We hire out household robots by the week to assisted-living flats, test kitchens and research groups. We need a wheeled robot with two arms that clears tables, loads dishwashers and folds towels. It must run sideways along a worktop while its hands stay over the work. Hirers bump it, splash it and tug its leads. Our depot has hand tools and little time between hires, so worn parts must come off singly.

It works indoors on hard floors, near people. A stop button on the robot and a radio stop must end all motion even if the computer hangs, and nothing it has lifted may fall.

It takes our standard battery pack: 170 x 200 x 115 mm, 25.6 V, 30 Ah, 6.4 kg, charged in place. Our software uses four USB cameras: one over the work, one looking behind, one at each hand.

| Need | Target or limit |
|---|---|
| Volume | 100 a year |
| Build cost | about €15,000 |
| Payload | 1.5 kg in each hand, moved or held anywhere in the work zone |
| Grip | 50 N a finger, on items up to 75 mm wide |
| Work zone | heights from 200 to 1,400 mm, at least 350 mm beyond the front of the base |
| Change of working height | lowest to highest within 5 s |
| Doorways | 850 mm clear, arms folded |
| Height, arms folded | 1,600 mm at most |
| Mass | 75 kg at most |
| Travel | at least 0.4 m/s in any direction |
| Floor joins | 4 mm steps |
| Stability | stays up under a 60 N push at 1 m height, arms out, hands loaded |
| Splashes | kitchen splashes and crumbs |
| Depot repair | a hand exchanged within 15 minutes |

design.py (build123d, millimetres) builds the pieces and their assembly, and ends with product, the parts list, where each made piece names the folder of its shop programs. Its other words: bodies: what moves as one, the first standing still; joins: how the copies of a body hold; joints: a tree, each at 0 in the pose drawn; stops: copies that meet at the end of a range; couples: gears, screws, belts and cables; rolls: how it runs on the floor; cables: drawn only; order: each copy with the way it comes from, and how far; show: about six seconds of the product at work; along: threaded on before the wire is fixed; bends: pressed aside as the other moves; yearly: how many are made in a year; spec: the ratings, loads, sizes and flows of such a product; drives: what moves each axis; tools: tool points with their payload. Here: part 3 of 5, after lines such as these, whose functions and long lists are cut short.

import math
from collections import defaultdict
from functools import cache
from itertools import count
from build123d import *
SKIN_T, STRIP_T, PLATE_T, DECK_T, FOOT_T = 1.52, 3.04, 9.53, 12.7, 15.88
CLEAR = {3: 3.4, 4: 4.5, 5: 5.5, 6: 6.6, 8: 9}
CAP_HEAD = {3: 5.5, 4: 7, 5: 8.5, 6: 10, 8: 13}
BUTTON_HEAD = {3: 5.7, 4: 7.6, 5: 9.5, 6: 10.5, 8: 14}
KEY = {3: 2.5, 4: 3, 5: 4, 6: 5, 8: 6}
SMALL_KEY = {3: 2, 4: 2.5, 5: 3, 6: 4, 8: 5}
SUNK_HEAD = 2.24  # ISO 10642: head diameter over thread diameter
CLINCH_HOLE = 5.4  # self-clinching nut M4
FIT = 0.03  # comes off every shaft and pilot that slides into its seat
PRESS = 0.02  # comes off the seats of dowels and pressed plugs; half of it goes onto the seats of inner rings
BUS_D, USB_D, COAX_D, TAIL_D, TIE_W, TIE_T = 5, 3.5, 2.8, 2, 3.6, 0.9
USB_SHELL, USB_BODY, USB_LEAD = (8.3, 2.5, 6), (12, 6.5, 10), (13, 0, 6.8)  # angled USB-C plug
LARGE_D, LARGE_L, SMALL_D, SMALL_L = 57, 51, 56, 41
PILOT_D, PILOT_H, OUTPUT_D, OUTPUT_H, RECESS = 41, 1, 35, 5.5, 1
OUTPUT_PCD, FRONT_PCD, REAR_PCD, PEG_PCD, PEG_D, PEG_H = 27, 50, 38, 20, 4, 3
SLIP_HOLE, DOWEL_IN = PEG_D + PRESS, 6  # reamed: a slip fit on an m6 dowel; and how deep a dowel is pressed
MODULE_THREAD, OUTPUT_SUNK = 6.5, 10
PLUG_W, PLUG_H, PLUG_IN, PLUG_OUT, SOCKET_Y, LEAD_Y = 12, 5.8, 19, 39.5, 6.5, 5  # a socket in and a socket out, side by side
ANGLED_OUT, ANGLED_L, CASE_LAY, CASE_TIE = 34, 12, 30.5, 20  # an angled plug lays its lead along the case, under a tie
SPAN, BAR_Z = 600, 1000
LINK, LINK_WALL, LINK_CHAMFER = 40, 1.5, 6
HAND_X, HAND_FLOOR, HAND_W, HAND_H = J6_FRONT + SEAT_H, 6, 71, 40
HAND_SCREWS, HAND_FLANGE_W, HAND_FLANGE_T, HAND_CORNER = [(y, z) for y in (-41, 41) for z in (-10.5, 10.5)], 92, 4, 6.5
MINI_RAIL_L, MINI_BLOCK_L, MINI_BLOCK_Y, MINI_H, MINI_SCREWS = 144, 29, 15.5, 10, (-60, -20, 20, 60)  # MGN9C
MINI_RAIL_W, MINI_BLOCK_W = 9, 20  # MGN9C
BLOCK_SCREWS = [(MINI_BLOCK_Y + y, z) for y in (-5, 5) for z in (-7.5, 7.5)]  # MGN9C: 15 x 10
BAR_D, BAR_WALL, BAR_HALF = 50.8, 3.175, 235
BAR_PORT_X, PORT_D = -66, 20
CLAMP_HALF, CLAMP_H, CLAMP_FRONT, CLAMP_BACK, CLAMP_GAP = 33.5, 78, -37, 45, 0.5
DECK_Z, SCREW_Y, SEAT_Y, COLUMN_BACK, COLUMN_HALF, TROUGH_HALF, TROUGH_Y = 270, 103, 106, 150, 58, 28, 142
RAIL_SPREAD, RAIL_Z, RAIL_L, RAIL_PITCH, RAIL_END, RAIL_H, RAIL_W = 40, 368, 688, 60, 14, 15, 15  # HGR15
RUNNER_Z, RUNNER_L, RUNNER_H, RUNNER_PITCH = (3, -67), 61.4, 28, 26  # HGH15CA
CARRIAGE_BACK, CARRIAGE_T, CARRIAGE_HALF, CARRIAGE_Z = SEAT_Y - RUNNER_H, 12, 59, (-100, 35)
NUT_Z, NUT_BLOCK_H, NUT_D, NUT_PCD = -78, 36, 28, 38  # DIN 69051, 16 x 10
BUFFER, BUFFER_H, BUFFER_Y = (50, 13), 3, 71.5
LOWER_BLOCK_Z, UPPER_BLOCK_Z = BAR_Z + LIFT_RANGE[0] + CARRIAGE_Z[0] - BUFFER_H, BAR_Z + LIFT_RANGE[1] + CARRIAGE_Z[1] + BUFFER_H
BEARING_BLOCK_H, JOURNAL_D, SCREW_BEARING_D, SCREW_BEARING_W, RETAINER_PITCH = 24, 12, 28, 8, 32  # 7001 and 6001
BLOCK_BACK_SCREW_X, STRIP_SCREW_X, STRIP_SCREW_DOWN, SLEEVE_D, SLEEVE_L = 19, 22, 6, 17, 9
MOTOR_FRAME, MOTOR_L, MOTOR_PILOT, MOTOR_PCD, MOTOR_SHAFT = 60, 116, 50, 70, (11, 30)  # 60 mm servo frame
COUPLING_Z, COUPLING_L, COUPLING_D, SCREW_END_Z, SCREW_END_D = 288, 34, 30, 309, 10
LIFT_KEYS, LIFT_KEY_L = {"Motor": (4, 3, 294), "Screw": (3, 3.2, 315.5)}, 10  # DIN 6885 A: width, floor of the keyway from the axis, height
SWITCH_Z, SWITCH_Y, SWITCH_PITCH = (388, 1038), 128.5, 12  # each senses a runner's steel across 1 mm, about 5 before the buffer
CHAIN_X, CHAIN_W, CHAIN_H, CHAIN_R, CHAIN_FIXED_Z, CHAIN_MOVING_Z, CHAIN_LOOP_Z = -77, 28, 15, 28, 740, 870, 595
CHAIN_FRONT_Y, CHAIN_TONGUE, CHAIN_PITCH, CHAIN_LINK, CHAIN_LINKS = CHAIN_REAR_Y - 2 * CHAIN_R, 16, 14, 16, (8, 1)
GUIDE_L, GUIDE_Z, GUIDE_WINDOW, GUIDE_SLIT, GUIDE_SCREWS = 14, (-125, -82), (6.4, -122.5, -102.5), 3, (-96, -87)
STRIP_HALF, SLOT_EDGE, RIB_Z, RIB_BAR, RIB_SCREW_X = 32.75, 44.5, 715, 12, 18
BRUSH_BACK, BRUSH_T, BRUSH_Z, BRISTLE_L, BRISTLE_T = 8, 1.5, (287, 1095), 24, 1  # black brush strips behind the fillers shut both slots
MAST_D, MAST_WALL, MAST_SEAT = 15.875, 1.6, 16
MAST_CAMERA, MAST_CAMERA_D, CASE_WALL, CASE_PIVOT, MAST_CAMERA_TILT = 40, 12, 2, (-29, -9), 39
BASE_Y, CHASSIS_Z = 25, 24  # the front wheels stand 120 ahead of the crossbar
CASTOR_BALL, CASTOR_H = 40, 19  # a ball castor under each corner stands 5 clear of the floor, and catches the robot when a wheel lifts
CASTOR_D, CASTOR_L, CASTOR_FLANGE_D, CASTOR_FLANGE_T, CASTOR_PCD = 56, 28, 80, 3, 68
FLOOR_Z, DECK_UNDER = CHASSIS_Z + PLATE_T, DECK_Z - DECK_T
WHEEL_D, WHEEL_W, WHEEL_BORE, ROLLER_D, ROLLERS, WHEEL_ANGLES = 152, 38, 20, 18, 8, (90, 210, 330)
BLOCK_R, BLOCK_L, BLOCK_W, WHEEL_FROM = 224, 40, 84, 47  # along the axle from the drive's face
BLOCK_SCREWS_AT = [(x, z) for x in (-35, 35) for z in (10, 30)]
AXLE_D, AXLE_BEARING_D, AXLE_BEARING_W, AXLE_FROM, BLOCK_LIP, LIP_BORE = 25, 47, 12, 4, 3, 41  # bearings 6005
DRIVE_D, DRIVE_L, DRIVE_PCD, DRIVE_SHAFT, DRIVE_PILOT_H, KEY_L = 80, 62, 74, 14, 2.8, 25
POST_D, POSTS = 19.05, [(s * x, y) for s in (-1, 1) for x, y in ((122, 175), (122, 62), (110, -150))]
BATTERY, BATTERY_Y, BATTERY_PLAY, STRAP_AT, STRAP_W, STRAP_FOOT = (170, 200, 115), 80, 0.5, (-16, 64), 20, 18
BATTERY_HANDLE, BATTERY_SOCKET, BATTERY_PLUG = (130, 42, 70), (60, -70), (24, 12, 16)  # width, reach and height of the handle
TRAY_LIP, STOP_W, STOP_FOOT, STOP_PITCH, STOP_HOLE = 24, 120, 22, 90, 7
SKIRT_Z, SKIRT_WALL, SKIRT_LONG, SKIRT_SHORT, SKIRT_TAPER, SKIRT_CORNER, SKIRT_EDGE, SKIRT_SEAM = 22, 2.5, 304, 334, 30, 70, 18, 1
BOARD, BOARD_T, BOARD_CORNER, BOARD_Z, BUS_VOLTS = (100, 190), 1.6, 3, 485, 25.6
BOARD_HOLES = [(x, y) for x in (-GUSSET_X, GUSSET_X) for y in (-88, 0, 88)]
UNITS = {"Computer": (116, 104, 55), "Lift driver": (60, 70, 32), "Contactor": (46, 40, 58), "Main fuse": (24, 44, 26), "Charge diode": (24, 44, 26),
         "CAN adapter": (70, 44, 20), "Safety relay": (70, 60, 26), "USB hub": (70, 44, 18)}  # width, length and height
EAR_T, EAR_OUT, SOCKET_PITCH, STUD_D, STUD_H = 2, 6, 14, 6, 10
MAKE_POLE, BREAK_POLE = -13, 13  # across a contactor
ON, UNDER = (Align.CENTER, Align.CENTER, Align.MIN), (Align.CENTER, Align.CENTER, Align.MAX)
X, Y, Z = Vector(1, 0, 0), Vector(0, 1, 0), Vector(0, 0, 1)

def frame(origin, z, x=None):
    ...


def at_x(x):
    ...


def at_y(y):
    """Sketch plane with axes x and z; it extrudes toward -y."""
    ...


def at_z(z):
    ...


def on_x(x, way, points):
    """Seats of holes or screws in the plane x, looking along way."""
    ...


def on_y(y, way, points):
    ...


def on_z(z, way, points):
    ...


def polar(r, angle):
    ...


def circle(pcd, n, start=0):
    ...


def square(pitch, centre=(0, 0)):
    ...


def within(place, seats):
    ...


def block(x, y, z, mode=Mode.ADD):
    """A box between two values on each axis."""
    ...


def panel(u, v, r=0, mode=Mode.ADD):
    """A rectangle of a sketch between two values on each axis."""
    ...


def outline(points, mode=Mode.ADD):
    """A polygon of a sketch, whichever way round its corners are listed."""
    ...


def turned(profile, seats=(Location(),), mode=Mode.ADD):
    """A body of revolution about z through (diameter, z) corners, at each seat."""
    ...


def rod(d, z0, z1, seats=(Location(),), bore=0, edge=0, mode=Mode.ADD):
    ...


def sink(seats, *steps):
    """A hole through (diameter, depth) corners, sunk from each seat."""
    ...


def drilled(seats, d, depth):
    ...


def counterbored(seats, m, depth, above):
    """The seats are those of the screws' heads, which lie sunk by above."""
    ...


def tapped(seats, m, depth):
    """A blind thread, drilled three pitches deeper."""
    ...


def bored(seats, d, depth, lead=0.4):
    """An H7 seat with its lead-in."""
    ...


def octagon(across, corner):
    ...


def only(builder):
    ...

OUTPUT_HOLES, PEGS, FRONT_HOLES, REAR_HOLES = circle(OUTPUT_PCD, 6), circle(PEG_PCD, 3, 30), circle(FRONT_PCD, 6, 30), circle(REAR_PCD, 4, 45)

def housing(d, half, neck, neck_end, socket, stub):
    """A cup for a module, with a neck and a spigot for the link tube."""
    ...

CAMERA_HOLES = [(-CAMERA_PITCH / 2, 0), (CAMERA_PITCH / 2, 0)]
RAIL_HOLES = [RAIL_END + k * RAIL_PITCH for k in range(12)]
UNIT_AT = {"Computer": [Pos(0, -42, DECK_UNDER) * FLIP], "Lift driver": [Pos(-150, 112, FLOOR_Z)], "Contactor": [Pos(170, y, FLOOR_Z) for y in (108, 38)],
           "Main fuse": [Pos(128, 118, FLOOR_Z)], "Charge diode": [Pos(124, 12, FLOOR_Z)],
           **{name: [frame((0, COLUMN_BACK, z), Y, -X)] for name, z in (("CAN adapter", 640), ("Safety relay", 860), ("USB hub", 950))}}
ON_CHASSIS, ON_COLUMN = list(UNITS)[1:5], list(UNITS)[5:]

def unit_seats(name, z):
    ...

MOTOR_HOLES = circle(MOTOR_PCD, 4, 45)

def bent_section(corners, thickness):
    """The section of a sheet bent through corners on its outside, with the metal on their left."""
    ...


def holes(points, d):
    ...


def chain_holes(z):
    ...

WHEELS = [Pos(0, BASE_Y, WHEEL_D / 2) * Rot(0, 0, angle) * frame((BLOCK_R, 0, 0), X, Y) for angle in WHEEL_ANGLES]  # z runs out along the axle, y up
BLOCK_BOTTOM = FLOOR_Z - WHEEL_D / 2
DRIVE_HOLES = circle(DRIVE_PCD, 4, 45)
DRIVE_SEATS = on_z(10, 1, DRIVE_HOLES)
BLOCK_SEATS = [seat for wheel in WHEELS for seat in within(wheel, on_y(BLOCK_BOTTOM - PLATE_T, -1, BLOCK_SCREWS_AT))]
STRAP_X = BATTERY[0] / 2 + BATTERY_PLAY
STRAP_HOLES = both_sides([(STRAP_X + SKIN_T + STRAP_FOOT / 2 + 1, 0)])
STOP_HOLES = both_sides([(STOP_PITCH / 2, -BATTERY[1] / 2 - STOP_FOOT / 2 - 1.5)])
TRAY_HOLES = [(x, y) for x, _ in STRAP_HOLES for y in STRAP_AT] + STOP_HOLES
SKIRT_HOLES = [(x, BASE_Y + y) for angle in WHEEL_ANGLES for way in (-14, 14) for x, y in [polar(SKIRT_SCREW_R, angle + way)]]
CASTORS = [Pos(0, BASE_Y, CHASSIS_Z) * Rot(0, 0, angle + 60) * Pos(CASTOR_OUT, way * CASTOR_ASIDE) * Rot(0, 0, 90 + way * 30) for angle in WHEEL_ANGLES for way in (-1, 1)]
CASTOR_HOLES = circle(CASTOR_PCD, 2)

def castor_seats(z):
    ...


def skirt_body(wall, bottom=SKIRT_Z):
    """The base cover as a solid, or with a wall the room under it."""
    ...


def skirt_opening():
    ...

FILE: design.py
def base_cover(left):
    """Each half draws off sideways, with the column in place."""
    with BuildPart() as p:
        add(skirt_body(0))
        add(skirt_body(SKIRT_WALL, SKIRT_Z - 1), mode=Mode.SUBTRACT)
        extrude(at_z(DECK_Z - 1) * skirt_opening(), amount=SKIRT_WALL + 2, mode=Mode.SUBTRACT)
        drilled(on_z(DECK_Z + SKIRT_WALL, 1, SKIRT_HOLES), CLEAR[5], SKIRT_WALL)
        split(bisect_by=at_x(SKIRT_SEAM / 2))
        if not left:
            mirror(about=Plane.YZ, mode=Mode.REPLACE)
    return only(p)


@cache
def make_left_base_cover():
    return base_cover(True)


@cache
def make_right_base_cover():
    return base_cover(False)


OUTER_RINGS_END = BLOCK_L - BLOCK_LIP
INNER_BEARING = OUTER_RINGS_END - 2 * AXLE_BEARING_W
WHEEL_SPACER = AXLE_BEARING_D - 2 * FIT, LIP_BORE, INNER_BEARING - DRIVE_PILOT_H - 0.05


@cache
def make_wheel_spacer():
    """The drive's pilot holds it against the outer rings, and these against the block's lip."""
    d, bore, length = WHEEL_SPACER
    with BuildPart() as p:
        rod(d, 0, length, bore=bore, edge=0.3)
    return only(p)


@cache
def make_wheel_block():
    with BuildPart() as p:
        with BuildSketch() as s:
            panel((-BLOCK_W / 2, BLOCK_W / 2), (BLOCK_BOTTOM, BLOCK_W / 2))
            fillet(s.vertices().group_by(Axis.Y)[-1], 26)
        extrude(amount=BLOCK_L)
        bored(on_z(0, -1, [(0, 0)]), AXLE_BEARING_D, OUTER_RINGS_END, 0.5)
        drilled(on_z(0, -1, [(0, 0)]), LIP_BORE, BLOCK_L)
        counterbored(DRIVE_SEATS, 4, 10, BLOCK_L - 10)
        tapped(on_y(BLOCK_BOTTOM, -1, BLOCK_SCREWS_AT), 6, 12)
    return only(p)


AXLE_END, KEY_Z, CLIP_GROOVE = WHEEL_FROM + WHEEL_W - 0.5, WHEEL_FROM + WHEEL_W / 2, (23.9, 1.3)  # DIN 471 25
AXLE_SEAT, AXLE_COLLAR = AXLE_D + PRESS / 2, 31
BEARING_END = [(AXLE_SEAT - 1, AXLE_FROM), (AXLE_SEAT, AXLE_FROM + 0.5), (AXLE_SEAT, OUTER_RINGS_END), (AXLE_COLLAR, OUTER_RINGS_END), (AXLE_COLLAR, WHEEL_FROM)]
WHEEL_END = [(WHEEL_BORE - FIT - 2, AXLE_END), (WHEEL_BORE - FIT, AXLE_END - 1), (WHEEL_BORE - FIT, WHEEL_FROM)]
AXLE_SOCKET, AXLE_KEYWAY, AXLE_THREAD = 20, 16, 16


@cache
def make_wheel_axle():
    with BuildPart() as p:
        turned([(0, AXLE_FROM), *BEARING_END, *WHEEL_END[::-1], (0, AXLE_END)])
        rod(AXLE_COLLAR, INNER_BEARING - CLIP_GROOVE[1], INNER_BEARING, bore=CLIP_GROOVE[0], mode=Mode.SUBTRACT)
        bored(on_z(AXLE_FROM, -1, [(0, 0)]), DRIVE_SHAFT, AXLE_SOCKET, 0.5)
        block((0, DRIVE_SHAFT / 2 + 2.3), (-2.5, 2.5), (AXLE_FROM, AXLE_FROM + AXLE_KEYWAY), Mode.SUBTRACT)  # DIN 6885, 5 wide
        with BuildSketch(at_x(WHEEL_BORE / 2 - 3.5)):
            with Locations((0, KEY_Z)):
                SlotOverall(KEY_L, 6, rotation=90)  # DIN 6885 A 6 x 6
        extrude(amount=5, mode=Mode.SUBTRACT)
        tapped(on_z(AXLE_END, 1, [(0, 0)]), 8, AXLE_THREAD)
    return only(p)


TRAY_HALF, TRAY_FRONT, TRAY_BACK = STRAP_HOLES[1][0] + STRAP_FOOT / 2, -BATTERY[1] / 2 - STOP_FOOT, BATTERY[1] / 2 + SKIN_T

@cache
def make_battery_tray():
    """The battery slides in from the front, under the straps and up to the lip."""
    with BuildPart() as p:
        extrude(at_x(-TRAY_HALF) * bent_section([(TRAY_FRONT, 0), (TRAY_BACK, 0), (TRAY_BACK, TRAY_LIP)], SKIN_T), amount=2 * TRAY_HALF)
        drilled(on_z(SKIN_T, 1, TRAY_HOLES), CLEAR[5], SKIN_T)
    return only(p)


@cache
def make_battery_strap():
    half = [(-TRAY_HALF, 0), (-STRAP_X, 0), (-STRAP_X, BATTERY[2] + BATTERY_PLAY)]
    with BuildPart() as p:
        extrude(at_y(STRAP_W / 2) * bent_section(half + [(-x, z) for x, z in half[::-1]], SKIN_T), amount=STRAP_W)
        drilled(on_z(SKIN_T, 1, STRAP_HOLES), CLEAR[5], SKIN_T)
    return only(p)


@cache
def make_battery_stop():
    """Its wide holes let it be set against the battery."""
    with BuildPart() as p:
        extrude(at_x(-STOP_W / 2) * bent_section([(TRAY_FRONT, 0), (-BATTERY[1] / 2, 0), (-BATTERY[1] / 2, TRAY_LIP)], SKIN_T), amount=STOP_W)
        drilled(on_z(SKIN_T, 1, STOP_HOLES), STOP_HOLE, SKIN_T)
    return only(p)


@cache
def make_power_board():
    with BuildPart() as p:
        with BuildSketch():
            RectangleRounded(*BOARD, BOARD_CORNER)
            holes(BOARD_HOLES, 3.2)
        extrude(amount=BOARD_T)
    return only(p)


# ---------------------------------------------------------------- bought parts, to their catalogue sizes

def hex_socket(across, top, depth):
    with BuildSketch(at_z(top)) as s:
        RegularPolygon(across / 2, 6, major_radius=False)
    extrude(s.sketch, amount=-depth, mode=Mode.SUBTRACT)


@cache
def make_screw(standard, m, length):
    shank = [(0, -length), (0.8 * m, -length), (m, 0.1 * m - length)]
    with BuildPart() as p:
        if standard == "ISO4762":
            turned([*shank, (m, 0), (CAP_HEAD[m], 0), (CAP_HEAD[m], 0.9 * m), (CAP_HEAD[m] - 0.2 * m, m), (0, m)])
            hex_socket(KEY[m], m, 0.55 * m)
        elif standard == "ISO7380":
            d, h = BUTTON_HEAD[m], 0.55 * m
            turned([*shank, (m, 0), (d, 0), (d, 0.15 * h), (0.9 * d, 0.4 * h), (0.45 * d, h), (0, h)])
            hex_socket(SMALL_KEY[m], h, 0.6 * h)
        elif standard == "ISO10642":
            turned([*shank, (m, (1 - SUNK_HEAD) * m / 2), (SUNK_HEAD * m, 0), (0, 0)])
            hex_socket(SMALL_KEY[m], 0, 0.44 * m)
        elif standard == "ISO4026":
            turned([*shank, (m, 0), (0, 0)])
            hex_socket(m / 2, 0, m / 2)
        else:
            turned([(0, -length), (0.6, -length), (m, 2.3 - length), (m, 0), (5.5, 0), (5.5, 1.4), (3.6, 2.4), (0, 2.4)])
            for u, v in ((1.6, 0.35), (0.35, 1.6)):
                block((-u, u), (-v, v), (1.1, 2.4), Mode.SUBTRACT)
    return only(p)


@cache
def make_ring(d, bore, height, edge=0):
    """Washers, spacers, dowels and the rings of bearings."""
    with BuildPart() as p:
        rod(d, 0, height, bore=bore, edge=edge)
    return only(p)


@cache
def make_nut(m, across, height, collar=0):
    with BuildPart() as p:
        with BuildSketch():
            RegularPolygon(across / 2, 6, major_radius=False)
            Circle(m / 2, mode=Mode.SUBTRACT)
        extrude(amount=height)
        if collar:
            turned([(m, height), (0.95 * across, height), (0.8 * across, height + collar), (m, height + collar)])
    return only(p)


@cache
def make_clinch_nut():
    with BuildPart() as p:
        turned([(4, -0.9), (CLINCH_HOLE, -0.9), (CLINCH_HOLE, 0), (7.9, 0), (7.9, 2), (4, 2)])
    return only(p)


def socket_outline(play):
    """XT30 (2+2): power and CAN, keyed by two cut corners."""
    u, low, high = 5.5 - play, 0.8 + play, 5.2 - play
    return [(-u, low), (u - 1, low), (u, low + 1), (u, high - 1), (u - 1, high), (-u, high)]


def sockets(place):
    """Two, side by side: in and out."""
    for side in (-1, 1):
        with BuildSketch(Plane(place * Pos(0, side * SOCKET_Y) * at_x(PLUG_IN).location)) as s:
            outline(socket_outline(0))
        extrude(s.sketch, amount=LARGE_D / 2 - PLUG_IN, mode=Mode.SUBTRACT)


@cache
def make_plug(angled):
    with BuildPart() as p:
        with BuildSketch(at_x(PLUG_IN)):
            outline(socket_outline(-PRESS / 2))
        extrude(amount=LARGE_D / 2 - PLUG_IN)
        if angled:
            block((SMALL_D / 2, ANGLED_OUT), (-PLUG_W / 2, PLUG_W / 2), (0.1, ANGLED_L))
            chamfer(p.edges().filter_by(Axis.Y).group_by(Axis.X)[-1].sort_by(Axis.Z)[0], 2.5)
        else:
            block((LARGE_D / 2, PLUG_OUT), (-PLUG_W / 2, PLUG_W / 2), (0.1, PLUG_H))
    return only(p)


@cache
def make_module_case(d, length):
    d -= FIT
    seams = [corner for z in (7.5 - length, -9) for corner in ((d, z - 0.3), (d - 0.6, z), (d, z + 0.3))]
    with BuildPart() as p:
        turned([(0, -length), (d - 0.8, -length), (d, 0.4 - length), *seams, (d, -0.4), (d - 0.8, 0), (PILOT_D - FIT, 0), (PILOT_D - FIT, PILOT_H),
                (OUTPUT_D + 0.07, PILOT_H), (OUTPUT_D + 0.07, -OUTPUT_SUNK), (0, -OUTPUT_SUNK)])
        drilled(on_z(0, 1, FRONT_HOLES) + on_z(-length, -1, REAR_HOLES), 3, MODULE_THREAD + 1)
        sockets(Pos(0, 0, -length))
    return only(p)


@cache
def make_module_output():
    with BuildPart() as p:
        rod(OUTPUT_D - FIT, -OUTPUT_SUNK, OUTPUT_H, edge=0.3)
        rod(PEG_D, -1, PEG_H, on_z(OUTPUT_H, 1, PEGS), edge=0.3)
        drilled(on_z(OUTPUT_H, 1, OUTPUT_HOLES), 3, MODULE_THREAD + 1)
    return only(p)


def rail_section(width, height):
    """A guide rail with a ball groove in each flank; y is its height."""
    half, groove = width / 2, height * 0.12
    flank = [(half, 0), (half, height * 0.5), (half - groove, height * 0.62), (half, height * 0.74), (half, height)]
    return flank + [(-x, y) for x, y in flank[::-1]]


def guide_rail(width, height, length, holes_at, hole, head, sunk):
    with BuildPart() as p:
        with BuildSketch():
            outline(rail_section(width, height))
        extrude(amount=length)
        sink(on_y(height, 1, [(0, z) for z in holes_at]), (head, 0), (head, sunk), (hole, sunk), (hole, height))
    return only(p)


def guide_block(rail, width, bottom, top, length, body, screws, m, depth):
    with BuildPart() as p:
        block((-width / 2, width / 2), (bottom, top), (-body / 2, body / 2))
        block((0.3 - width / 2, width / 2 - 0.3), (bottom, top - 0.5), (-length / 2, length / 2))
        with BuildSketch():
            outline(rail_section(*rail))
            offset(amount=0.04, kind=Kind.INTERSECTION)
        extrude(amount=length, both=True, mode=Mode.SUBTRACT)
        drilled(on_y(top, 1, screws), m, depth)
    return only(p)


RAIL_SUNK, MINI_RAIL_H, MINI_SUNK = 5.3, 6.5, 3.5
RUNNER_HOLES, MINI_HOLES = square(RUNNER_PITCH), [(z, y - MINI_BLOCK_Y) for y, z in BLOCK_SCREWS]


@cache
def make_lift_rail():
    return guide_rail(RAIL_W, RAIL_H, RAIL_L, RAIL_HOLES, 4.5, 7.5, RAIL_SUNK)


@cache
def make_lift_runner():
    return guide_block((RAIL_W, RAIL_H), 34, 4.3, RUNNER_H, RUNNER_L, 39.4, RUNNER_HOLES, 4, 6)


@cache
def make_finger_rail():
    return guide_rail(MINI_RAIL_W, MINI_RAIL_H, MINI_RAIL_L, [MINI_RAIL_L / 2 + y for y in range(-60, 61, 20)], 3.5, 6, MINI_SUNK)


@cache
def make_finger_runner():
    return guide_block((MINI_RAIL_W, MINI_RAIL_H), MINI_BLOCK_W, 2, MINI_H, MINI_BLOCK_L, 19, MINI_HOLES, 3, 3.6)


LOCKNUT_Z = LOWER_BLOCK_Z - 2 * SCREW_BEARING_W - SLEEVE_L - 6
UPPER_BEARING_Z = UPPER_BLOCK_Z + SCREW_BEARING_W - 2  # it floats, 2 clear of the end of its seat


@cache
def make_lift_key(shaft):
    width, floor, z = LIFT_KEYS[shaft]
    with BuildPart() as p:
        with BuildSketch(at_y(-floor)):
            with Locations((0, z)):
                SlotOverall(LIFT_KEY_L, width, rotation=90)
        extrude(amount=width)
    return only(p)


@cache
def make_ball_screw():
    seat = JOURNAL_D + PRESS / 2
    with BuildPart() as p:
        turned([(0, SCREW_END_Z), (SCREW_END_D - 1, SCREW_END_Z), (SCREW_END_D, SCREW_END_Z + 0.5), (SCREW_END_D, LOCKNUT_Z - 3), (JOURNAL_D, LOCKNUT_Z - 3), (JOURNAL_D, LOCKNUT_Z + 8), (seat, LOCKNUT_Z + 8), (seat, LOWER_BLOCK_Z),
                (16, LOWER_BLOCK_Z), (16, UPPER_BEARING_Z), (seat, UPPER_BEARING_Z), (seat, UPPER_BEARING_Z + 9.5), (seat - 1, UPPER_BEARING_Z + 10), (0, UPPER_BEARING_Z + 10)])
        add(make_lift_key("Screw"), mode=Mode.SUBTRACT)
    return only(p)


@cache
def make_ball_nut():
    with BuildPart() as p:
        with BuildSketch(at_z(-10)):
            Circle(24)
            Rectangle(40, 50, mode=Mode.INTERSECT)
            holes(circle(NUT_PCD, 4, 45) + circle(NUT_PCD, 2, 90), CLEAR[5])
        extrude(amount=10)
        rod(NUT_D - FIT, -1, 47, edge=0.5)
        drilled(on_z(47, 1, [(0, 0)]), 16.1, 57)
    return only(p)


MOTOR_FLANGE, MOTOR_LEADS = 8, (-44, -104)


@cache
def make_lift_motor():
    with BuildPart() as p:
        with BuildSketch():
            RectangleRounded(MOTOR_FRAME, MOTOR_FRAME, 4)
            holes(MOTOR_HOLES, CLEAR[4])
        extrude(amount=-MOTOR_FLANGE)
        for z0, z1, inset in ((-MOTOR_FLANGE, -62, 0), (-62, -98, 1), (-98, -MOTOR_L, 4)):  # stator, brake, encoder
            with BuildSketch(at_z(z0)):
                outline(octagon(MOTOR_FRAME - inset, 17 - inset / 2))
            extrude(amount=z1 - z0)
        rod(MOTOR_PILOT - FIT, -1, 3, edge=0.4)
        for z in MOTOR_LEADS:
            block((-MOTOR_FRAME / 2 - 3, -20), (-9, 9), (z - 6, z + 6))
        drilled(on_z(3, 1, [(0, 0)]), MOTOR_SHAFT[0] + 0.08, 43)
    return only(p)


@cache
def make_lift_motor_shaft():
    with BuildPart() as p:
        rod(MOTOR_SHAFT[0], -40, MOTOR_SHAFT[1], edge=0.4)
        add(Pos(0, 0, -DECK_Z) * make_lift_key("Motor"), mode=Mode.SUBTRACT)
    return only(p)


COUPLING_SETS = [z - COUPLING_Z for _, _, z in LIFT_KEYS.values()]


@cache
def make_coupling():
    """Two keyed hubs with a set screw on each key; their jaws still drive if the spider between them fails. It stands as one piece"""
    middle, bores = COUPLING_L / 2, (MOTOR_SHAFT[0] + 0.02, SCREW_END_D + 0.02)
    waist = [(COUPLING_D, middle - 5), (COUPLING_D - 2, middle - 5), (COUPLING_D - 2, middle + 5), (COUPLING_D, middle + 5)]
    with BuildPart() as p:
        turned([(bores[0], 0), (COUPLING_D, 0), *waist, (COUPLING_D, COUPLING_L), (bores[1], COUPLING_L), (bores[1], middle), (bores[0], middle)])
        for (width, floor, _), span in zip(LIFT_KEYS.values(), ((0, middle), (middle, COUPLING_L))):
            block((-width / 2, width / 2), (-floor - width - 0.2, 0), span, Mode.SUBTRACT)
        drilled(on_y(-COUPLING_D / 2, -1, [(0, z) for z in COUPLING_SETS]), 4, COUPLING_D / 2 - 6)
    return only(p)


@cache
def make_buffer():
    with BuildPart() as p:
        with BuildSketch():
            RectangleRounded(*BUFFER, 2)
        extrude(amount=-BUFFER_H)
    return only(p)


@cache
def make_slot_brush():
    """The cheek and the guide pass 14 from the bristles' root; the tips that they bend aside are left out"""
    tip = STRIP_HALF + 0.25
    root = tip + BRISTLE_L
    with BuildPart() as p:
        block((root, root + BRUSH_BACK), (-BRUSH_T / 2, BRUSH_T / 2), BRUSH_Z)
        with BuildSketch(at_y(0)):
            panel((tip, root), BRUSH_Z)
            panel((tip, CLAMP_HALF + PLATE_T + 0.2), (BAR_Z + GUIDE_Z[0] - 0.5, BAR_Z + CARRIAGE_Z[1]), mode=Mode.SUBTRACT)
        extrude(amount=BRISTLE_T / 2, both=True)
    return only(p)


@cache
def make_limit_switch():
    with BuildPart() as p:
        block((0, 10), (-44, 6), (-10, 10))
        chamfer(p.edges().filter_by(Axis.Y), 1)
        drilled(on_x(10, 1, [(0, s * SWITCH_PITCH / 2) for s in (-1, 1)]), CLEAR[3], 10)
    return only(p)


@cache
def make_chain_end(links, side):
    """An end bracket of the drag chain, with the links that never enter the bend; its tongue is on that side of y."""
    with BuildPart() as p:
        with BuildSketch():
            Rectangle(CHAIN_W, CHAIN_H)
            Rectangle(CHAIN_W - 5, CHAIN_H - 4, mode=Mode.SUBTRACT)
        extrude(amount=-links * CHAIN_LINK)
        with Locations(*[(0, 0, -(k + 0.7) * CHAIN_LINK) for k in range(links)]):
            Box(CHAIN_W - 5, CHAIN_H, 0.6 * CHAIN_LINK, mode=Mode.SUBTRACT)
        block((-11, 11), (side * CHAIN_H / 2, side * (CHAIN_H / 2 - 2)), (0, CHAIN_TONGUE))
        drilled(on_y(side * CHAIN_H / 2, side, [(x - CHAIN_X, z) for x, z in chain_holes(0)]), CLEAR[3], 2)
    return only(p)


def rollers(play):
    """One row of barrel rollers on their pins; their outline is the wheel's."""
    centre, half = (WHEEL_D - ROLLER_D) / 2, 17
    end = math.sqrt((WHEEL_D / 2) ** 2 - half ** 2) - centre + play
    with BuildPart() as one:
        with BuildSketch():
            with BuildLine():
                Polyline((end, half + play), (0, half + play), (0, -half - play), (end, -half - play))
                ThreePointArc((end, -half - play), (ROLLER_D / 2 + play, 0), (end, half + play))
            make_face()
        revolve(axis=Axis.Y)
    with BuildPart() as row:
        with BuildSketch(at_z(-2)):
            RegularPolygon(centre + 2, ROLLERS, major_radius=False, rotation=180 / ROLLERS)
            RegularPolygon(centre - 2, ROLLERS, major_radius=False, rotation=180 / ROLLERS, mode=Mode.SUBTRACT)
        extrude(amount=4)
        with PolarLocations(centre, ROLLERS):
            add(one.part)
    return only(row)


ROLLER_ROWS = [Pos(0, 0, WHEEL_FROM + WHEEL_W / 2 + s * (WHEEL_W - ROLLER_D) / 2) * Rot(0, 0, (s + 1) * 90 / ROLLERS) for s in (-1, 1)]


@cache
def make_roller_row():
    return rollers(0)


@cache
def make_wheel_hub():
    with BuildPart() as p:
        rod(44, WHEEL_FROM, WHEEL_FROM + WHEEL_W, edge=1)
        for row in ROLLER_ROWS:
            with BuildSketch(Plane(row).offset(-5)):
                Circle(WHEEL_D / 2 - 1.5)
                with PolarLocations(WHEEL_D / 2 - 4, ROLLERS):
                    Rectangle(30, 35, mode=Mode.SUBTRACT)
                with PolarLocations(40, ROLLERS):
                    Circle(8, mode=Mode.SUBTRACT)
            extrude(amount=10)
            add(row * make_roller_row(), mode=Mode.SUBTRACT)
        bored(on_z(WHEEL_FROM, -1, [(0, 0)]), WHEEL_BORE, WHEEL_W, 0.5)
        block((0, WHEEL_BORE / 2 + 2.8), (-3, 3), (WHEEL_FROM, WHEEL_FROM + WHEEL_W), Mode.SUBTRACT)
    return only(p)


@cache
def make_wheel_key():
    with BuildPart() as p:
        with BuildSketch(at_x(WHEEL_BORE / 2 - 3.5)):
            with Locations((0, KEY_Z)):
                SlotOverall(KEY_L, 6, rotation=90)
        extrude(amount=6)
    return only(p)


@cache
def make_circlip():
    with BuildPart() as p:
        with BuildSketch():
            with Locations((-0.6, 0)):
                Circle(14.4)
            panel((11, 16.4), (-5, 5), 1.5)
            Circle(CLIP_GROOVE[0] / 2, mode=Mode.SUBTRACT)
            panel((0, 20), (-0.8, 0.8), mode=Mode.SUBTRACT)
            holes([(14.2, -2.9), (14.2, 2.9)], 2)
        extrude(amount=1.2)
    return only(p)


DRIVE_SOCKET = Pos(0, 0, -DRIVE_L) * Rot(0, 0, 90)


@cache
def make_wheel_drive():
    with BuildPart() as p:
        turned([(0, -DRIVE_L), (LARGE_D - 1, -DRIVE_L), (LARGE_D, 0.5 - DRIVE_L), (LARGE_D, 11 - DRIVE_L), (DRIVE_D - 2, 11 - DRIVE_L), (DRIVE_D, 12 - DRIVE_L),
                (DRIVE_D, -0.5), (DRIVE_D - 1, 0), (AXLE_BEARING_D - 2 * FIT, 0), (AXLE_BEARING_D - 2 * FIT, DRIVE_PILOT_H), (34.1, DRIVE_PILOT_H), (34.1, -10), (0, -10)])
        with Locations((0, 0, -27)), PolarLocations(DRIVE_D / 2, 24):
            Box(2.4, 4, 32, mode=Mode.SUBTRACT)  # cooling ribs
        drilled(on_z(0, 1, DRIVE_HOLES), 4, 8)
        sockets(DRIVE_SOCKET)
    return only(p)


@cache
def make_wheel_drive_shaft():
    with BuildPart() as p:
        rod(34, -10, 3.5)
        rod(DRIVE_SHAFT - FIT, 3, 18.5, edge=0.4)
        block((4, DRIVE_SHAFT / 2 + 2), (FIT / 2 - 2.5, 2.5 - FIT / 2), (6, 17))
    return only(p)


CASTOR_CENTRE = Pos(0, 0, CASTOR_BALL / 2 - CASTOR_H)


@cache
def make_castor_cup():
    """z = 0 is the face of the flange that bears on the chassis; the small balls on which the large one runs are left out"""
    with BuildPart() as p:
        turned([(0, CASTOR_L), (CASTOR_D - 16, CASTOR_L), (CASTOR_D, CASTOR_L - 12), (CASTOR_D, 0), (CASTOR_FLANGE_D, 0), (CASTOR_FLANGE_D, -CASTOR_FLANGE_T),
                (CASTOR_D, -CASTOR_FLANGE_T), (CASTOR_BALL + 2, -CASTOR_FLANGE_T - 4), (0, -CASTOR_FLANGE_T - 4)])
        with Locations(CASTOR_CENTRE):
            Sphere(CASTOR_BALL / 2 + FIT, mode=Mode.SUBTRACT)
        drilled(on_z(0, 1, CASTOR_HOLES), CLEAR[4], CASTOR_FLANGE_T)
    return only(p)


@cache
def make_castor_ball():
    with BuildPart() as p:
        Sphere(CASTOR_BALL / 2)
    return only(p)


def battery_socket(grow):
    """XT90, keyed by two cut corners; its contacts lie sunk in the case."""
    u, v = 10.5 + grow, 5 + grow
    with BuildSketch() as s:
        outline([(-u, -v), (u - 2, -v), (u, 2 - v), (u, v - 2), (u - 2, v), (-u, v)])
    return s.sketch


BATTERY_SOCKET_AT, BATTERY_SOCKET_DEPTH = Pos(*BATTERY_SOCKET, BATTERY[2]), 11


@cache
def make_battery():
    width, reach, height = BATTERY_HANDLE
    with BuildPart() as p:
        Box(*BATTERY, align=ON)
        fillet(p.edges(), 4)
        with BuildSketch(at_z(height)):
            with Locations((0, -BATTERY[1] / 2)):
                RectangleRounded(width, 2 * reach, 16)
                RectangleRounded(width - 20, 2 * reach - 20, 6, mode=Mode.SUBTRACT)
        extrude(amount=10, both=True)
        extrude(BATTERY_SOCKET_AT * battery_socket(0), amount=-BATTERY_SOCKET_DEPTH, mode=Mode.SUBTRACT)
    return only(p)


@cache
def make_battery_plug():
    with BuildPart() as p:
        Box(*BATTERY_PLUG, align=ON)
        extrude(battery_socket(PRESS / 2), amount=-BATTERY_SOCKET_DEPTH)
    return only(p)


@cache
def make_unit(name):
    """A boxed electric unit with two mounting ears."""
    w, length, h = UNITS[name]
    with BuildPart() as p:
        with BuildSketch():
            RectangleRounded(w, length, 3)
        extrude(amount=h)
        with BuildSketch():
            RectangleRounded(min(w - 6, 30), length + 4 * EAR_OUT, 3)
            holes([(0, s * (length / 2 + EAR_OUT)) for s in (-1, 1)], CLEAR[4])
        extrude(amount=EAR_T)
        if name in ("Computer", "Lift driver"):
            with Locations((0, 0, h)), GridLocations(8, 0, w // 8 - 1, 1):
                Box(4, length, 8, align=UNDER, mode=Mode.SUBTRACT)  # fins
        if name in ("Contactor", "Main fuse", "Charge diode"):
            studs = [(x, s * length / 3.5) for x in ((MAKE_POLE, BREAK_POLE) if name == "Contactor" else (0,)) for s in (-1, 1)]
            turned([(0, 0), (2 * STUD_D, 0), (2 * STUD_D, 3), (STUD_D, 3), (STUD_D, STUD_H), (0, STUD_H)], on_z(h, 1, studs))
        else:
            with Locations(*[(s * w / 2, k * SOCKET_PITCH, h / 2) for s in (-1, 1) for k in (-1, 0, 1)]):
                Box(6, 9, 5, mode=Mode.SUBTRACT)  # sockets
    return only(p)


PANEL_THREAD = 22


@cache
def make_panel_device(kind):
    """z = 0 is the panel's outer face."""
    heads = {"stop": [(29, 0), (29, 9), (20, 10), (20, 14), (40, 14), (40, 21), (33, 26), (0, 28)], "isolator": [(36, 0), (36, 5), (24, 7), (24, 12), (0, 12)],
             "reset": [(29, 0), (29, 9), (22, 9), (22, 8), (0, 8)], "socket": [(28, 0), (28, 3), (21, 3), (21, 10), (17, 10), (17, 1), (0, 1)]}
    with BuildPart() as p:
        turned([(0, -28), (20, -28), (20, -12), (PANEL_THREAD, -12), (PANEL_THREAD, 0), *heads[kind]])
        rod(4, -32, -28, on_z(0, 1, [(-5, 0), (5, 0)]))
        if kind == "isolator":
            block((-4, 4), (-20, 20), (12, 24))
    return only(p)


@cache
def make_antenna():
    with BuildPart() as p:
        turned([(0, -9), (6.35, -9), (6.35, 0), (10, 0), (10, 3), (7, 3), (7, 13), (0, 13)])
        turned([(0, 0), (6, 0), (5, 72), (3, 74), (0, 74)], [frame((0, 0, 9), X)])
    return only(p)


@cache
def make_camera(size, depth, port):
    with BuildPart() as p:
        with BuildSketch():
            RectangleRounded(size, size, 3)
        extrude(amount=-depth)
        if size == MAST_CAMERA:
            with BuildSketch():
                RectangleRounded(size + 4.6, size + 4.6, 5)
            extrude(amount=-2.8)
        drilled(on_z(0, 1, [(0, 0)]), 14, 3)
        drilled(on_z(-depth, -1, CAMERA_HOLES), 3, 5)
        with BuildSketch(Plane(port)):
            SlotOverall(*USB_SHELL[:2])
        extrude(amount=-USB_SHELL[2], mode=Mode.SUBTRACT)
    return only(p)


@cache
def make_camera_plug():
    """z = 0 is the camera's back; the lead leaves along x."""
    with BuildPart() as p:
        with BuildSketch():
            SlotOverall(USB_SHELL[0] + PRESS, USB_SHELL[1] + PRESS)
        extrude(amount=-USB_SHELL[2])
        with BuildSketch():
            RectangleRounded(*USB_BODY[:2], 2)
        extrude(amount=USB_BODY[2])
        block((0, USB_LEAD[0]), (-3, 3), (2 * USB_LEAD[2] - USB_BODY[2], USB_BODY[2]))
    return only(p)


@cache
def make_lens():
    with BuildPart() as p:
        turned([(0, -3), (14, -3), (14, 2), (11, 2), (10, 1), (5, 2), (0, 2.3)])
    return only(p)


@cache
def make_bar_grommet():
    """Its lips follow the tube."""
    along = [frame((0, 0, -BAR_D / 2), X, Y)]
    with BuildPart() as p:
        rod(BAR_D + 3, -PORT_D, PORT_D, along, bore=BAR_D - 2 * BAR_WALL - 3)
        rod(PORT_D + 4, -10, 2, bore=PORT_D - 4, mode=Mode.INTERSECT)
        with BuildPart(mode=Mode.PRIVATE) as wall:
            rod(BAR_D, -PORT_D, PORT_D, along, bore=BAR_D - 2 * BAR_WALL)
            rod(PORT_D, -10, 2, mode=Mode.SUBTRACT)
        add(wall.part, mode=Mode.SUBTRACT)
    return only(p)


@cache
def make_grommet(wall):
    with BuildPart() as p:
        turned([(PORT_D - 4, 1.5), (PORT_D + 4, 1.5), (PORT_D + 4, 0), (PORT_D, 0), (PORT_D, -wall), (PORT_D + 2, -wall), (PORT_D, -wall - 1.5), (PORT_D - 4, -wall - 1.5)])
    return only(p)


LAY, PAIR = LINK / 2 + BUS_D / 2 + 0.4, BUS_D / 2 + 0.3  # cables lie this far from a link's axis, and two of them this far to each side
CASE_USB_LAY, HAND_TIE_X, HAND_USB_AT = SMALL_D / 2 + USB_D / 2 + 0.1, 58, (19.6, 22.6)


def tie(rounds, head):
    """A cable tie drawn tight round circles (x, y, radius), which are listed anticlockwise; its head stands at that point."""
    following = [*rounds[1:], rounds[0]]
    normals = [math.degrees(math.atan2(b[1] - a[1], b[0] - a[0]) - math.acos((a[2] - b[2]) / math.dist(a[:2], b[:2]))) for a, b in zip(rounds, following)]
    with BuildPart() as p:
        with BuildSketch():
            with Locations(head):
                Rectangle(5, 5)
            for grow, mode in ((TIE_T, Mode.ADD), (0, Mode.SUBTRACT)):
                with BuildLine():
                    for k, (a, b) in enumerate(zip(rounds, following)):
                        if a[2] + grow:
                            CenterArc(a[:2], a[2] + grow, normals[k - 1], (normals[k] - normals[k - 1]) % 360)
                        Line(*(Vector(x, y) + Vector(polar(r + grow, normals[k])) for x, y, r in (a, b)))
                make_face(mode=mode)
        extrude(amount=TIE_W / 2, both=True)
    return only(p)


@cache
def make_link_tie(*leads):
    """It runs round a link tube, the bus leads on its side of +x and the camera's lead on that of +y."""
    corners = [(x, y, 0) for x, y in octagon(LINK, LINK_CHAMFER)]
    return tie([corners[0], *((LAY, y, PAIR) for y in leads), *corners[1:3], (0, LAY, USB_D / 2), *corners[3:]], (-LINK / 2 - 1.5, 6))


@cache
def make_case_tie(camera_lead):
    """It runs round a small module and its two leads; on J5 the camera's lead lies opposite them."""
    case = (0, 0, (SMALL_D - FIT) / 2)
    rounds = [*((CASE_LAY, side * LEAD_Y, BUS_D / 2) for side in (-1, 1)), case]
    return tie(rounds + [(-CASE_USB_LAY, 0, USB_D / 2), case] * camera_lead, polar(SMALL_D / 2 + 0.5, 135 if camera_lead else 180))


@cache
def make_hand_tie():
    """It runs round the gripper's body, module and leads; y is up."""
    u, v = HAND_W / 2 - HAND_CORNER, HAND_H / 2 + 1 - HAND_CORNER
    corners = [(x, y, HAND_CORNER) for x, y in ((-u, v), (-u, -v), (u, -v), (u, v))]
    return tie([(-LEAD_Y, CASE_LAY, BUS_D / 2), *corners[:2], (0, 0, (SMALL_D - FIT) / 2), *corners[2:]], (HAND_W / 2 + 1.5, 0))


MAST_LAY = (MAST_D + USB_D) / 2 + 0.3


@cache
def make_mast_tie():
    r = USB_D / 2 + 0.3
    with BuildPart() as p:
        with BuildSketch():
            for grow, mode in ((TIE_T, Mode.ADD), (0, Mode.SUBTRACT)):
                Circle(MAST_D / 2 + grow, mode=mode)
                with Locations((0, MAST_LAY / 2)):
                    SlotCenterToCenter(MAST_LAY, 2 * (r + grow), rotation=90, mode=mode)
                if grow:
                    panel((-MAST_D / 2 - 4, -MAST_D / 2), (-2, 2))
        extrude(amount=TIE_W / 2, both=True)
    return only(p)


# ---------------------------------------------------------------- assembly

SCREW_NAMES = {"cap": ("Cap screw", "ISO4762"), "button": ("Button screw", "ISO7380"), "sunk": ("Countersunk screw", "ISO10642"), "set": ("Set screw", "ISO4026")}
HOME, CARRIAGE, TRAY = Location(), Pos(0, 0, BAR_Z), Pos(0, BATTERY_Y, FLOOR_Z)


def point(place, at=(0, 0, 0)):
    return [round(v, 3) for v in (place * Pos(*at)).position]


def heading(place, way=Z):
    return [round(v, 6) for v in (place * Pos(*way)).position - place.position]


class Robot:
    """Where each copy stands, what it moves with, and the order in which it goes in."""

    def __init__(self):
        self.places, self.bodies, self.in_slot, self.screw_kinds, self.plugs = defaultdict(list), defaultdict(list), defaultdict(list), {}, {}
        self.order, self.joins, self.joints, self.couples, self.stops, self.drives, self.tools, self.cables, self.bends = ([] for _ in range(9))
        self.body, self.open_groups, self.group_numbers = "base", [], count(1)
        self.bodies["base"] = []

    def copy(self, name, place, body=None):
        self.places[name].append(place)
        self.bodies[body or self.body].append(copy := f"{name}-{len(self.places[name])}")
        return copy

    def step(self, copies, place=HOME, way=None, travel=0, **more):
        move = {"from": heading(place, way), "travel": travel} if way is not None else {}
        (self.open_groups[-1]["steps"] if self.open_groups else self.order).append({"put": copies, **move, **more})

    def put(self, name, place, way=None, travel=0, body=None, join=None, **more):
        """One copy, which comes from way in its own frame; join is the copy that holds it, and how."""
        self.step([copy := self.copy(name, place, body)], place, way, travel, **more)
        if join:
            self.joins.append([copy, *join])
        return copy

    def screws(self, head, m, length, seats, place=HOME, body=None, finish="blackened steel", room=4):
        kind, standard = SCREW_NAMES[head]
        name = f"{kind} M{m}x{length}" + (" bright" if finish != "blackened steel" else "")
        self.screw_kinds[name] = (standard, m, length, finish)
        ways = defaultdict(list)
        for seat in within(place, seats):
            ways[tuple(heading(seat))].append(self.copy(name, seat, body))
        for way, copies in ways.items():
            self.step(copies, HOME, Vector(way), length + room)
        return [copy for copies in ways.values() for copy in copies]

    def tapping_screws(self, seats, place, travel):
        seats = within(place, seats)
        self.step([self.copy("Tapping screw", seat) for seat in seats], seats[0], Z, travel)

    def aside(self, name):
        self.open_groups.append({"group": f"{name} {next(self.group_numbers)}", "steps": []})

    def set_aside(self):
        self.order.append(group := self.open_groups.pop())
        return group["group"]

    def bring(self, place=HOME, way=None, travel=0, **more):
        self.step(["@" + self.set_aside()], place, way, travel, **more)

    def bearing(self, name, place, way, travel, inner_body, outer_body, shaft=None, housing=None):
        rings = self.copy(f"{name} inner ring", place, inner_body), self.copy(f"{name} outer ring", place, outer_body)
        self.step(list(rings), place, way, travel)
        self.joins += [[ring, seat, "press"] for ring, seat in zip(rings, (shaft, housing)) if seat]
        return rings

    def plug_in(self, name, place, case, sides, body=None, from_back=False):
        """Plugs in the sockets of a case; their spring contacts hold them"""
        way_in = {"path": [heading(place, X * 12), heading(place, -Z * 40)]} if from_back else {"way": X, "travel": 10}
        for side in sides:
            self.put(name, place * Pos(0, side * SOCKET_Y), body=body, join=(case, "press"), **way_in)

    def dowels(self, name, seats, holder):
        return [self.put(name, seat * Pos(0, 0, -DOWEL_IN), Z, 15, join=(holder, "press")) for seat in seats]

    def units(self, names, travel):
        for name in names:
            for place in UNIT_AT[name]:
                self.put(name, place, Z, travel)
            self.screws("button", 4, 10, unit_seats(name, EAR_T))

    def joint(self, name, kind, on, moves, place, axis, limits=None):
        self.joints.append({"name": name, "type": kind, "on": on, "moves": moves, "at": point(place), "axis": heading(place, axis),
                            **({"range": [round(v, 2) for v in limits]} if limits else {})})


robot = Robot()

def build_base():
    r = robot
    r.put("Chassis", HOME)
    for castor in CASTORS:
        r.step([r.copy("Castor cup", castor), r.copy("Castor ball", castor * CASTOR_CENTRE)], HOME, -Z, 35)
    r.screws("button", 4, 12, castor_seats(-CASTOR_FLANGE_T))
    r.put("Battery tray", TRAY, Z, 30)
    for k, wheel in enumerate(WHEELS, 1):
        spin = f"wheel {k}"
        r.aside("axle")
        axle = r.put("Wheel axle", wheel, body=spin)
        for z in (INNER_BEARING + AXLE_BEARING_W, INNER_BEARING):
            r.bearing("Axle bearing", wheel * Pos(0, 0, z), -Z, 35, spin, "base", shaft=axle)
        r.put("Circlip", wheel * Pos(0, 0, INNER_BEARING - 1.2), -Z, 12, spin, (axle, "snap"))
        axle_group = r.set_aside()
        r.aside("wheel unit")
        r.put("Wheel block", wheel)
        r.step(["@" + axle_group], wheel, -Z, 90)
        r.put("Wheel spacer", wheel * Pos(0, 0, INNER_BEARING - WHEEL_SPACER[2]), -Z, 15)
        r.step(motor := [r.copy("Wheel drive", wheel), r.copy("Wheel drive shaft", wheel, spin)], wheel, -Z, 25)
        r.screws("cap", 4, 16, DRIVE_SEATS, wheel)
        r.put("Wheel key", wheel, X, 10, spin)
        tyres = [r.copy("Roller row", wheel * row, spin) for row in ROLLER_ROWS]
        r.step([r.copy("Wheel hub", wheel, spin), *tyres], wheel, Z, 45)
        r.put("Wheel washer", wheel * Pos(0, 0, WHEEL_FROM + WHEEL_W), Z, 5, spin)
        r.screws("button", 8, 16, on_z(WHEEL_FROM + WHEEL_W + 2, 1, [(0, 0)]), wheel, spin)
        r.plug_in("Module plug", wheel * DRIVE_SOCKET, motor[0], (-1, 1)[:1 + (k < len(WHEELS))])
        r.bring(HOME, Z, 60)
        r.joint(spin, "hinge", "base", spin, wheel, Z)
        r.drives.append({"joint": spin, "by": motor, "rated": 10, "peak": 25, "speed": 380})
    r.screws("button", 6, 20, BLOCK_SEATS)
    for y in STRAP_AT:
        r.put("Battery strap", strap := TRAY * Pos(0, y, SKIN_T), Z, 130)
        r.screws("button", 5, 12, on_z(SKIN_T, 1, STRAP_HOLES), strap)
    r.units(ON_CHASSIS, 130)
    r.step([r.copy("Deck post", Pos(x, y, FLOOR_Z)) for x, y in POSTS], HOME, Z, 140)
    r.screws("button", 8, 25, on_z(CHASSIS_Z, -1, POSTS))
    r.aside("deck")
    r.put("Deck", HOME)
    r.units(["Computer"], 20)
    r.bring(HOME, Z, 70)
    r.screws("sunk", 8, 25, on_z(DECK_Z, 1, POSTS))


def close_base():
    r, floor = robot, TRAY * Pos(0, 0, SKIN_T)
    r.body = "base"
    battery = r.put("Battery", floor, -Y, 420)
    r.put("Battery plug", floor * BATTERY_SOCKET_AT, Z, 15, join=(battery, "press"))  # its spring contacts hold it
    r.put("Battery stop", floor, -Y, 220)
    r.screws("button", 5, 12, on_z(SKIN_T, 1, STOP_HOLES), floor)
    for side, way in (("Left", 1), ("Right", -1)):
        r.put(f"{side} base cover", HOME, X * way, 360)
    r.screws("button", 4, 12, on_z(DECK_Z + SKIRT_WALL, 1, SKIRT_HOLES))
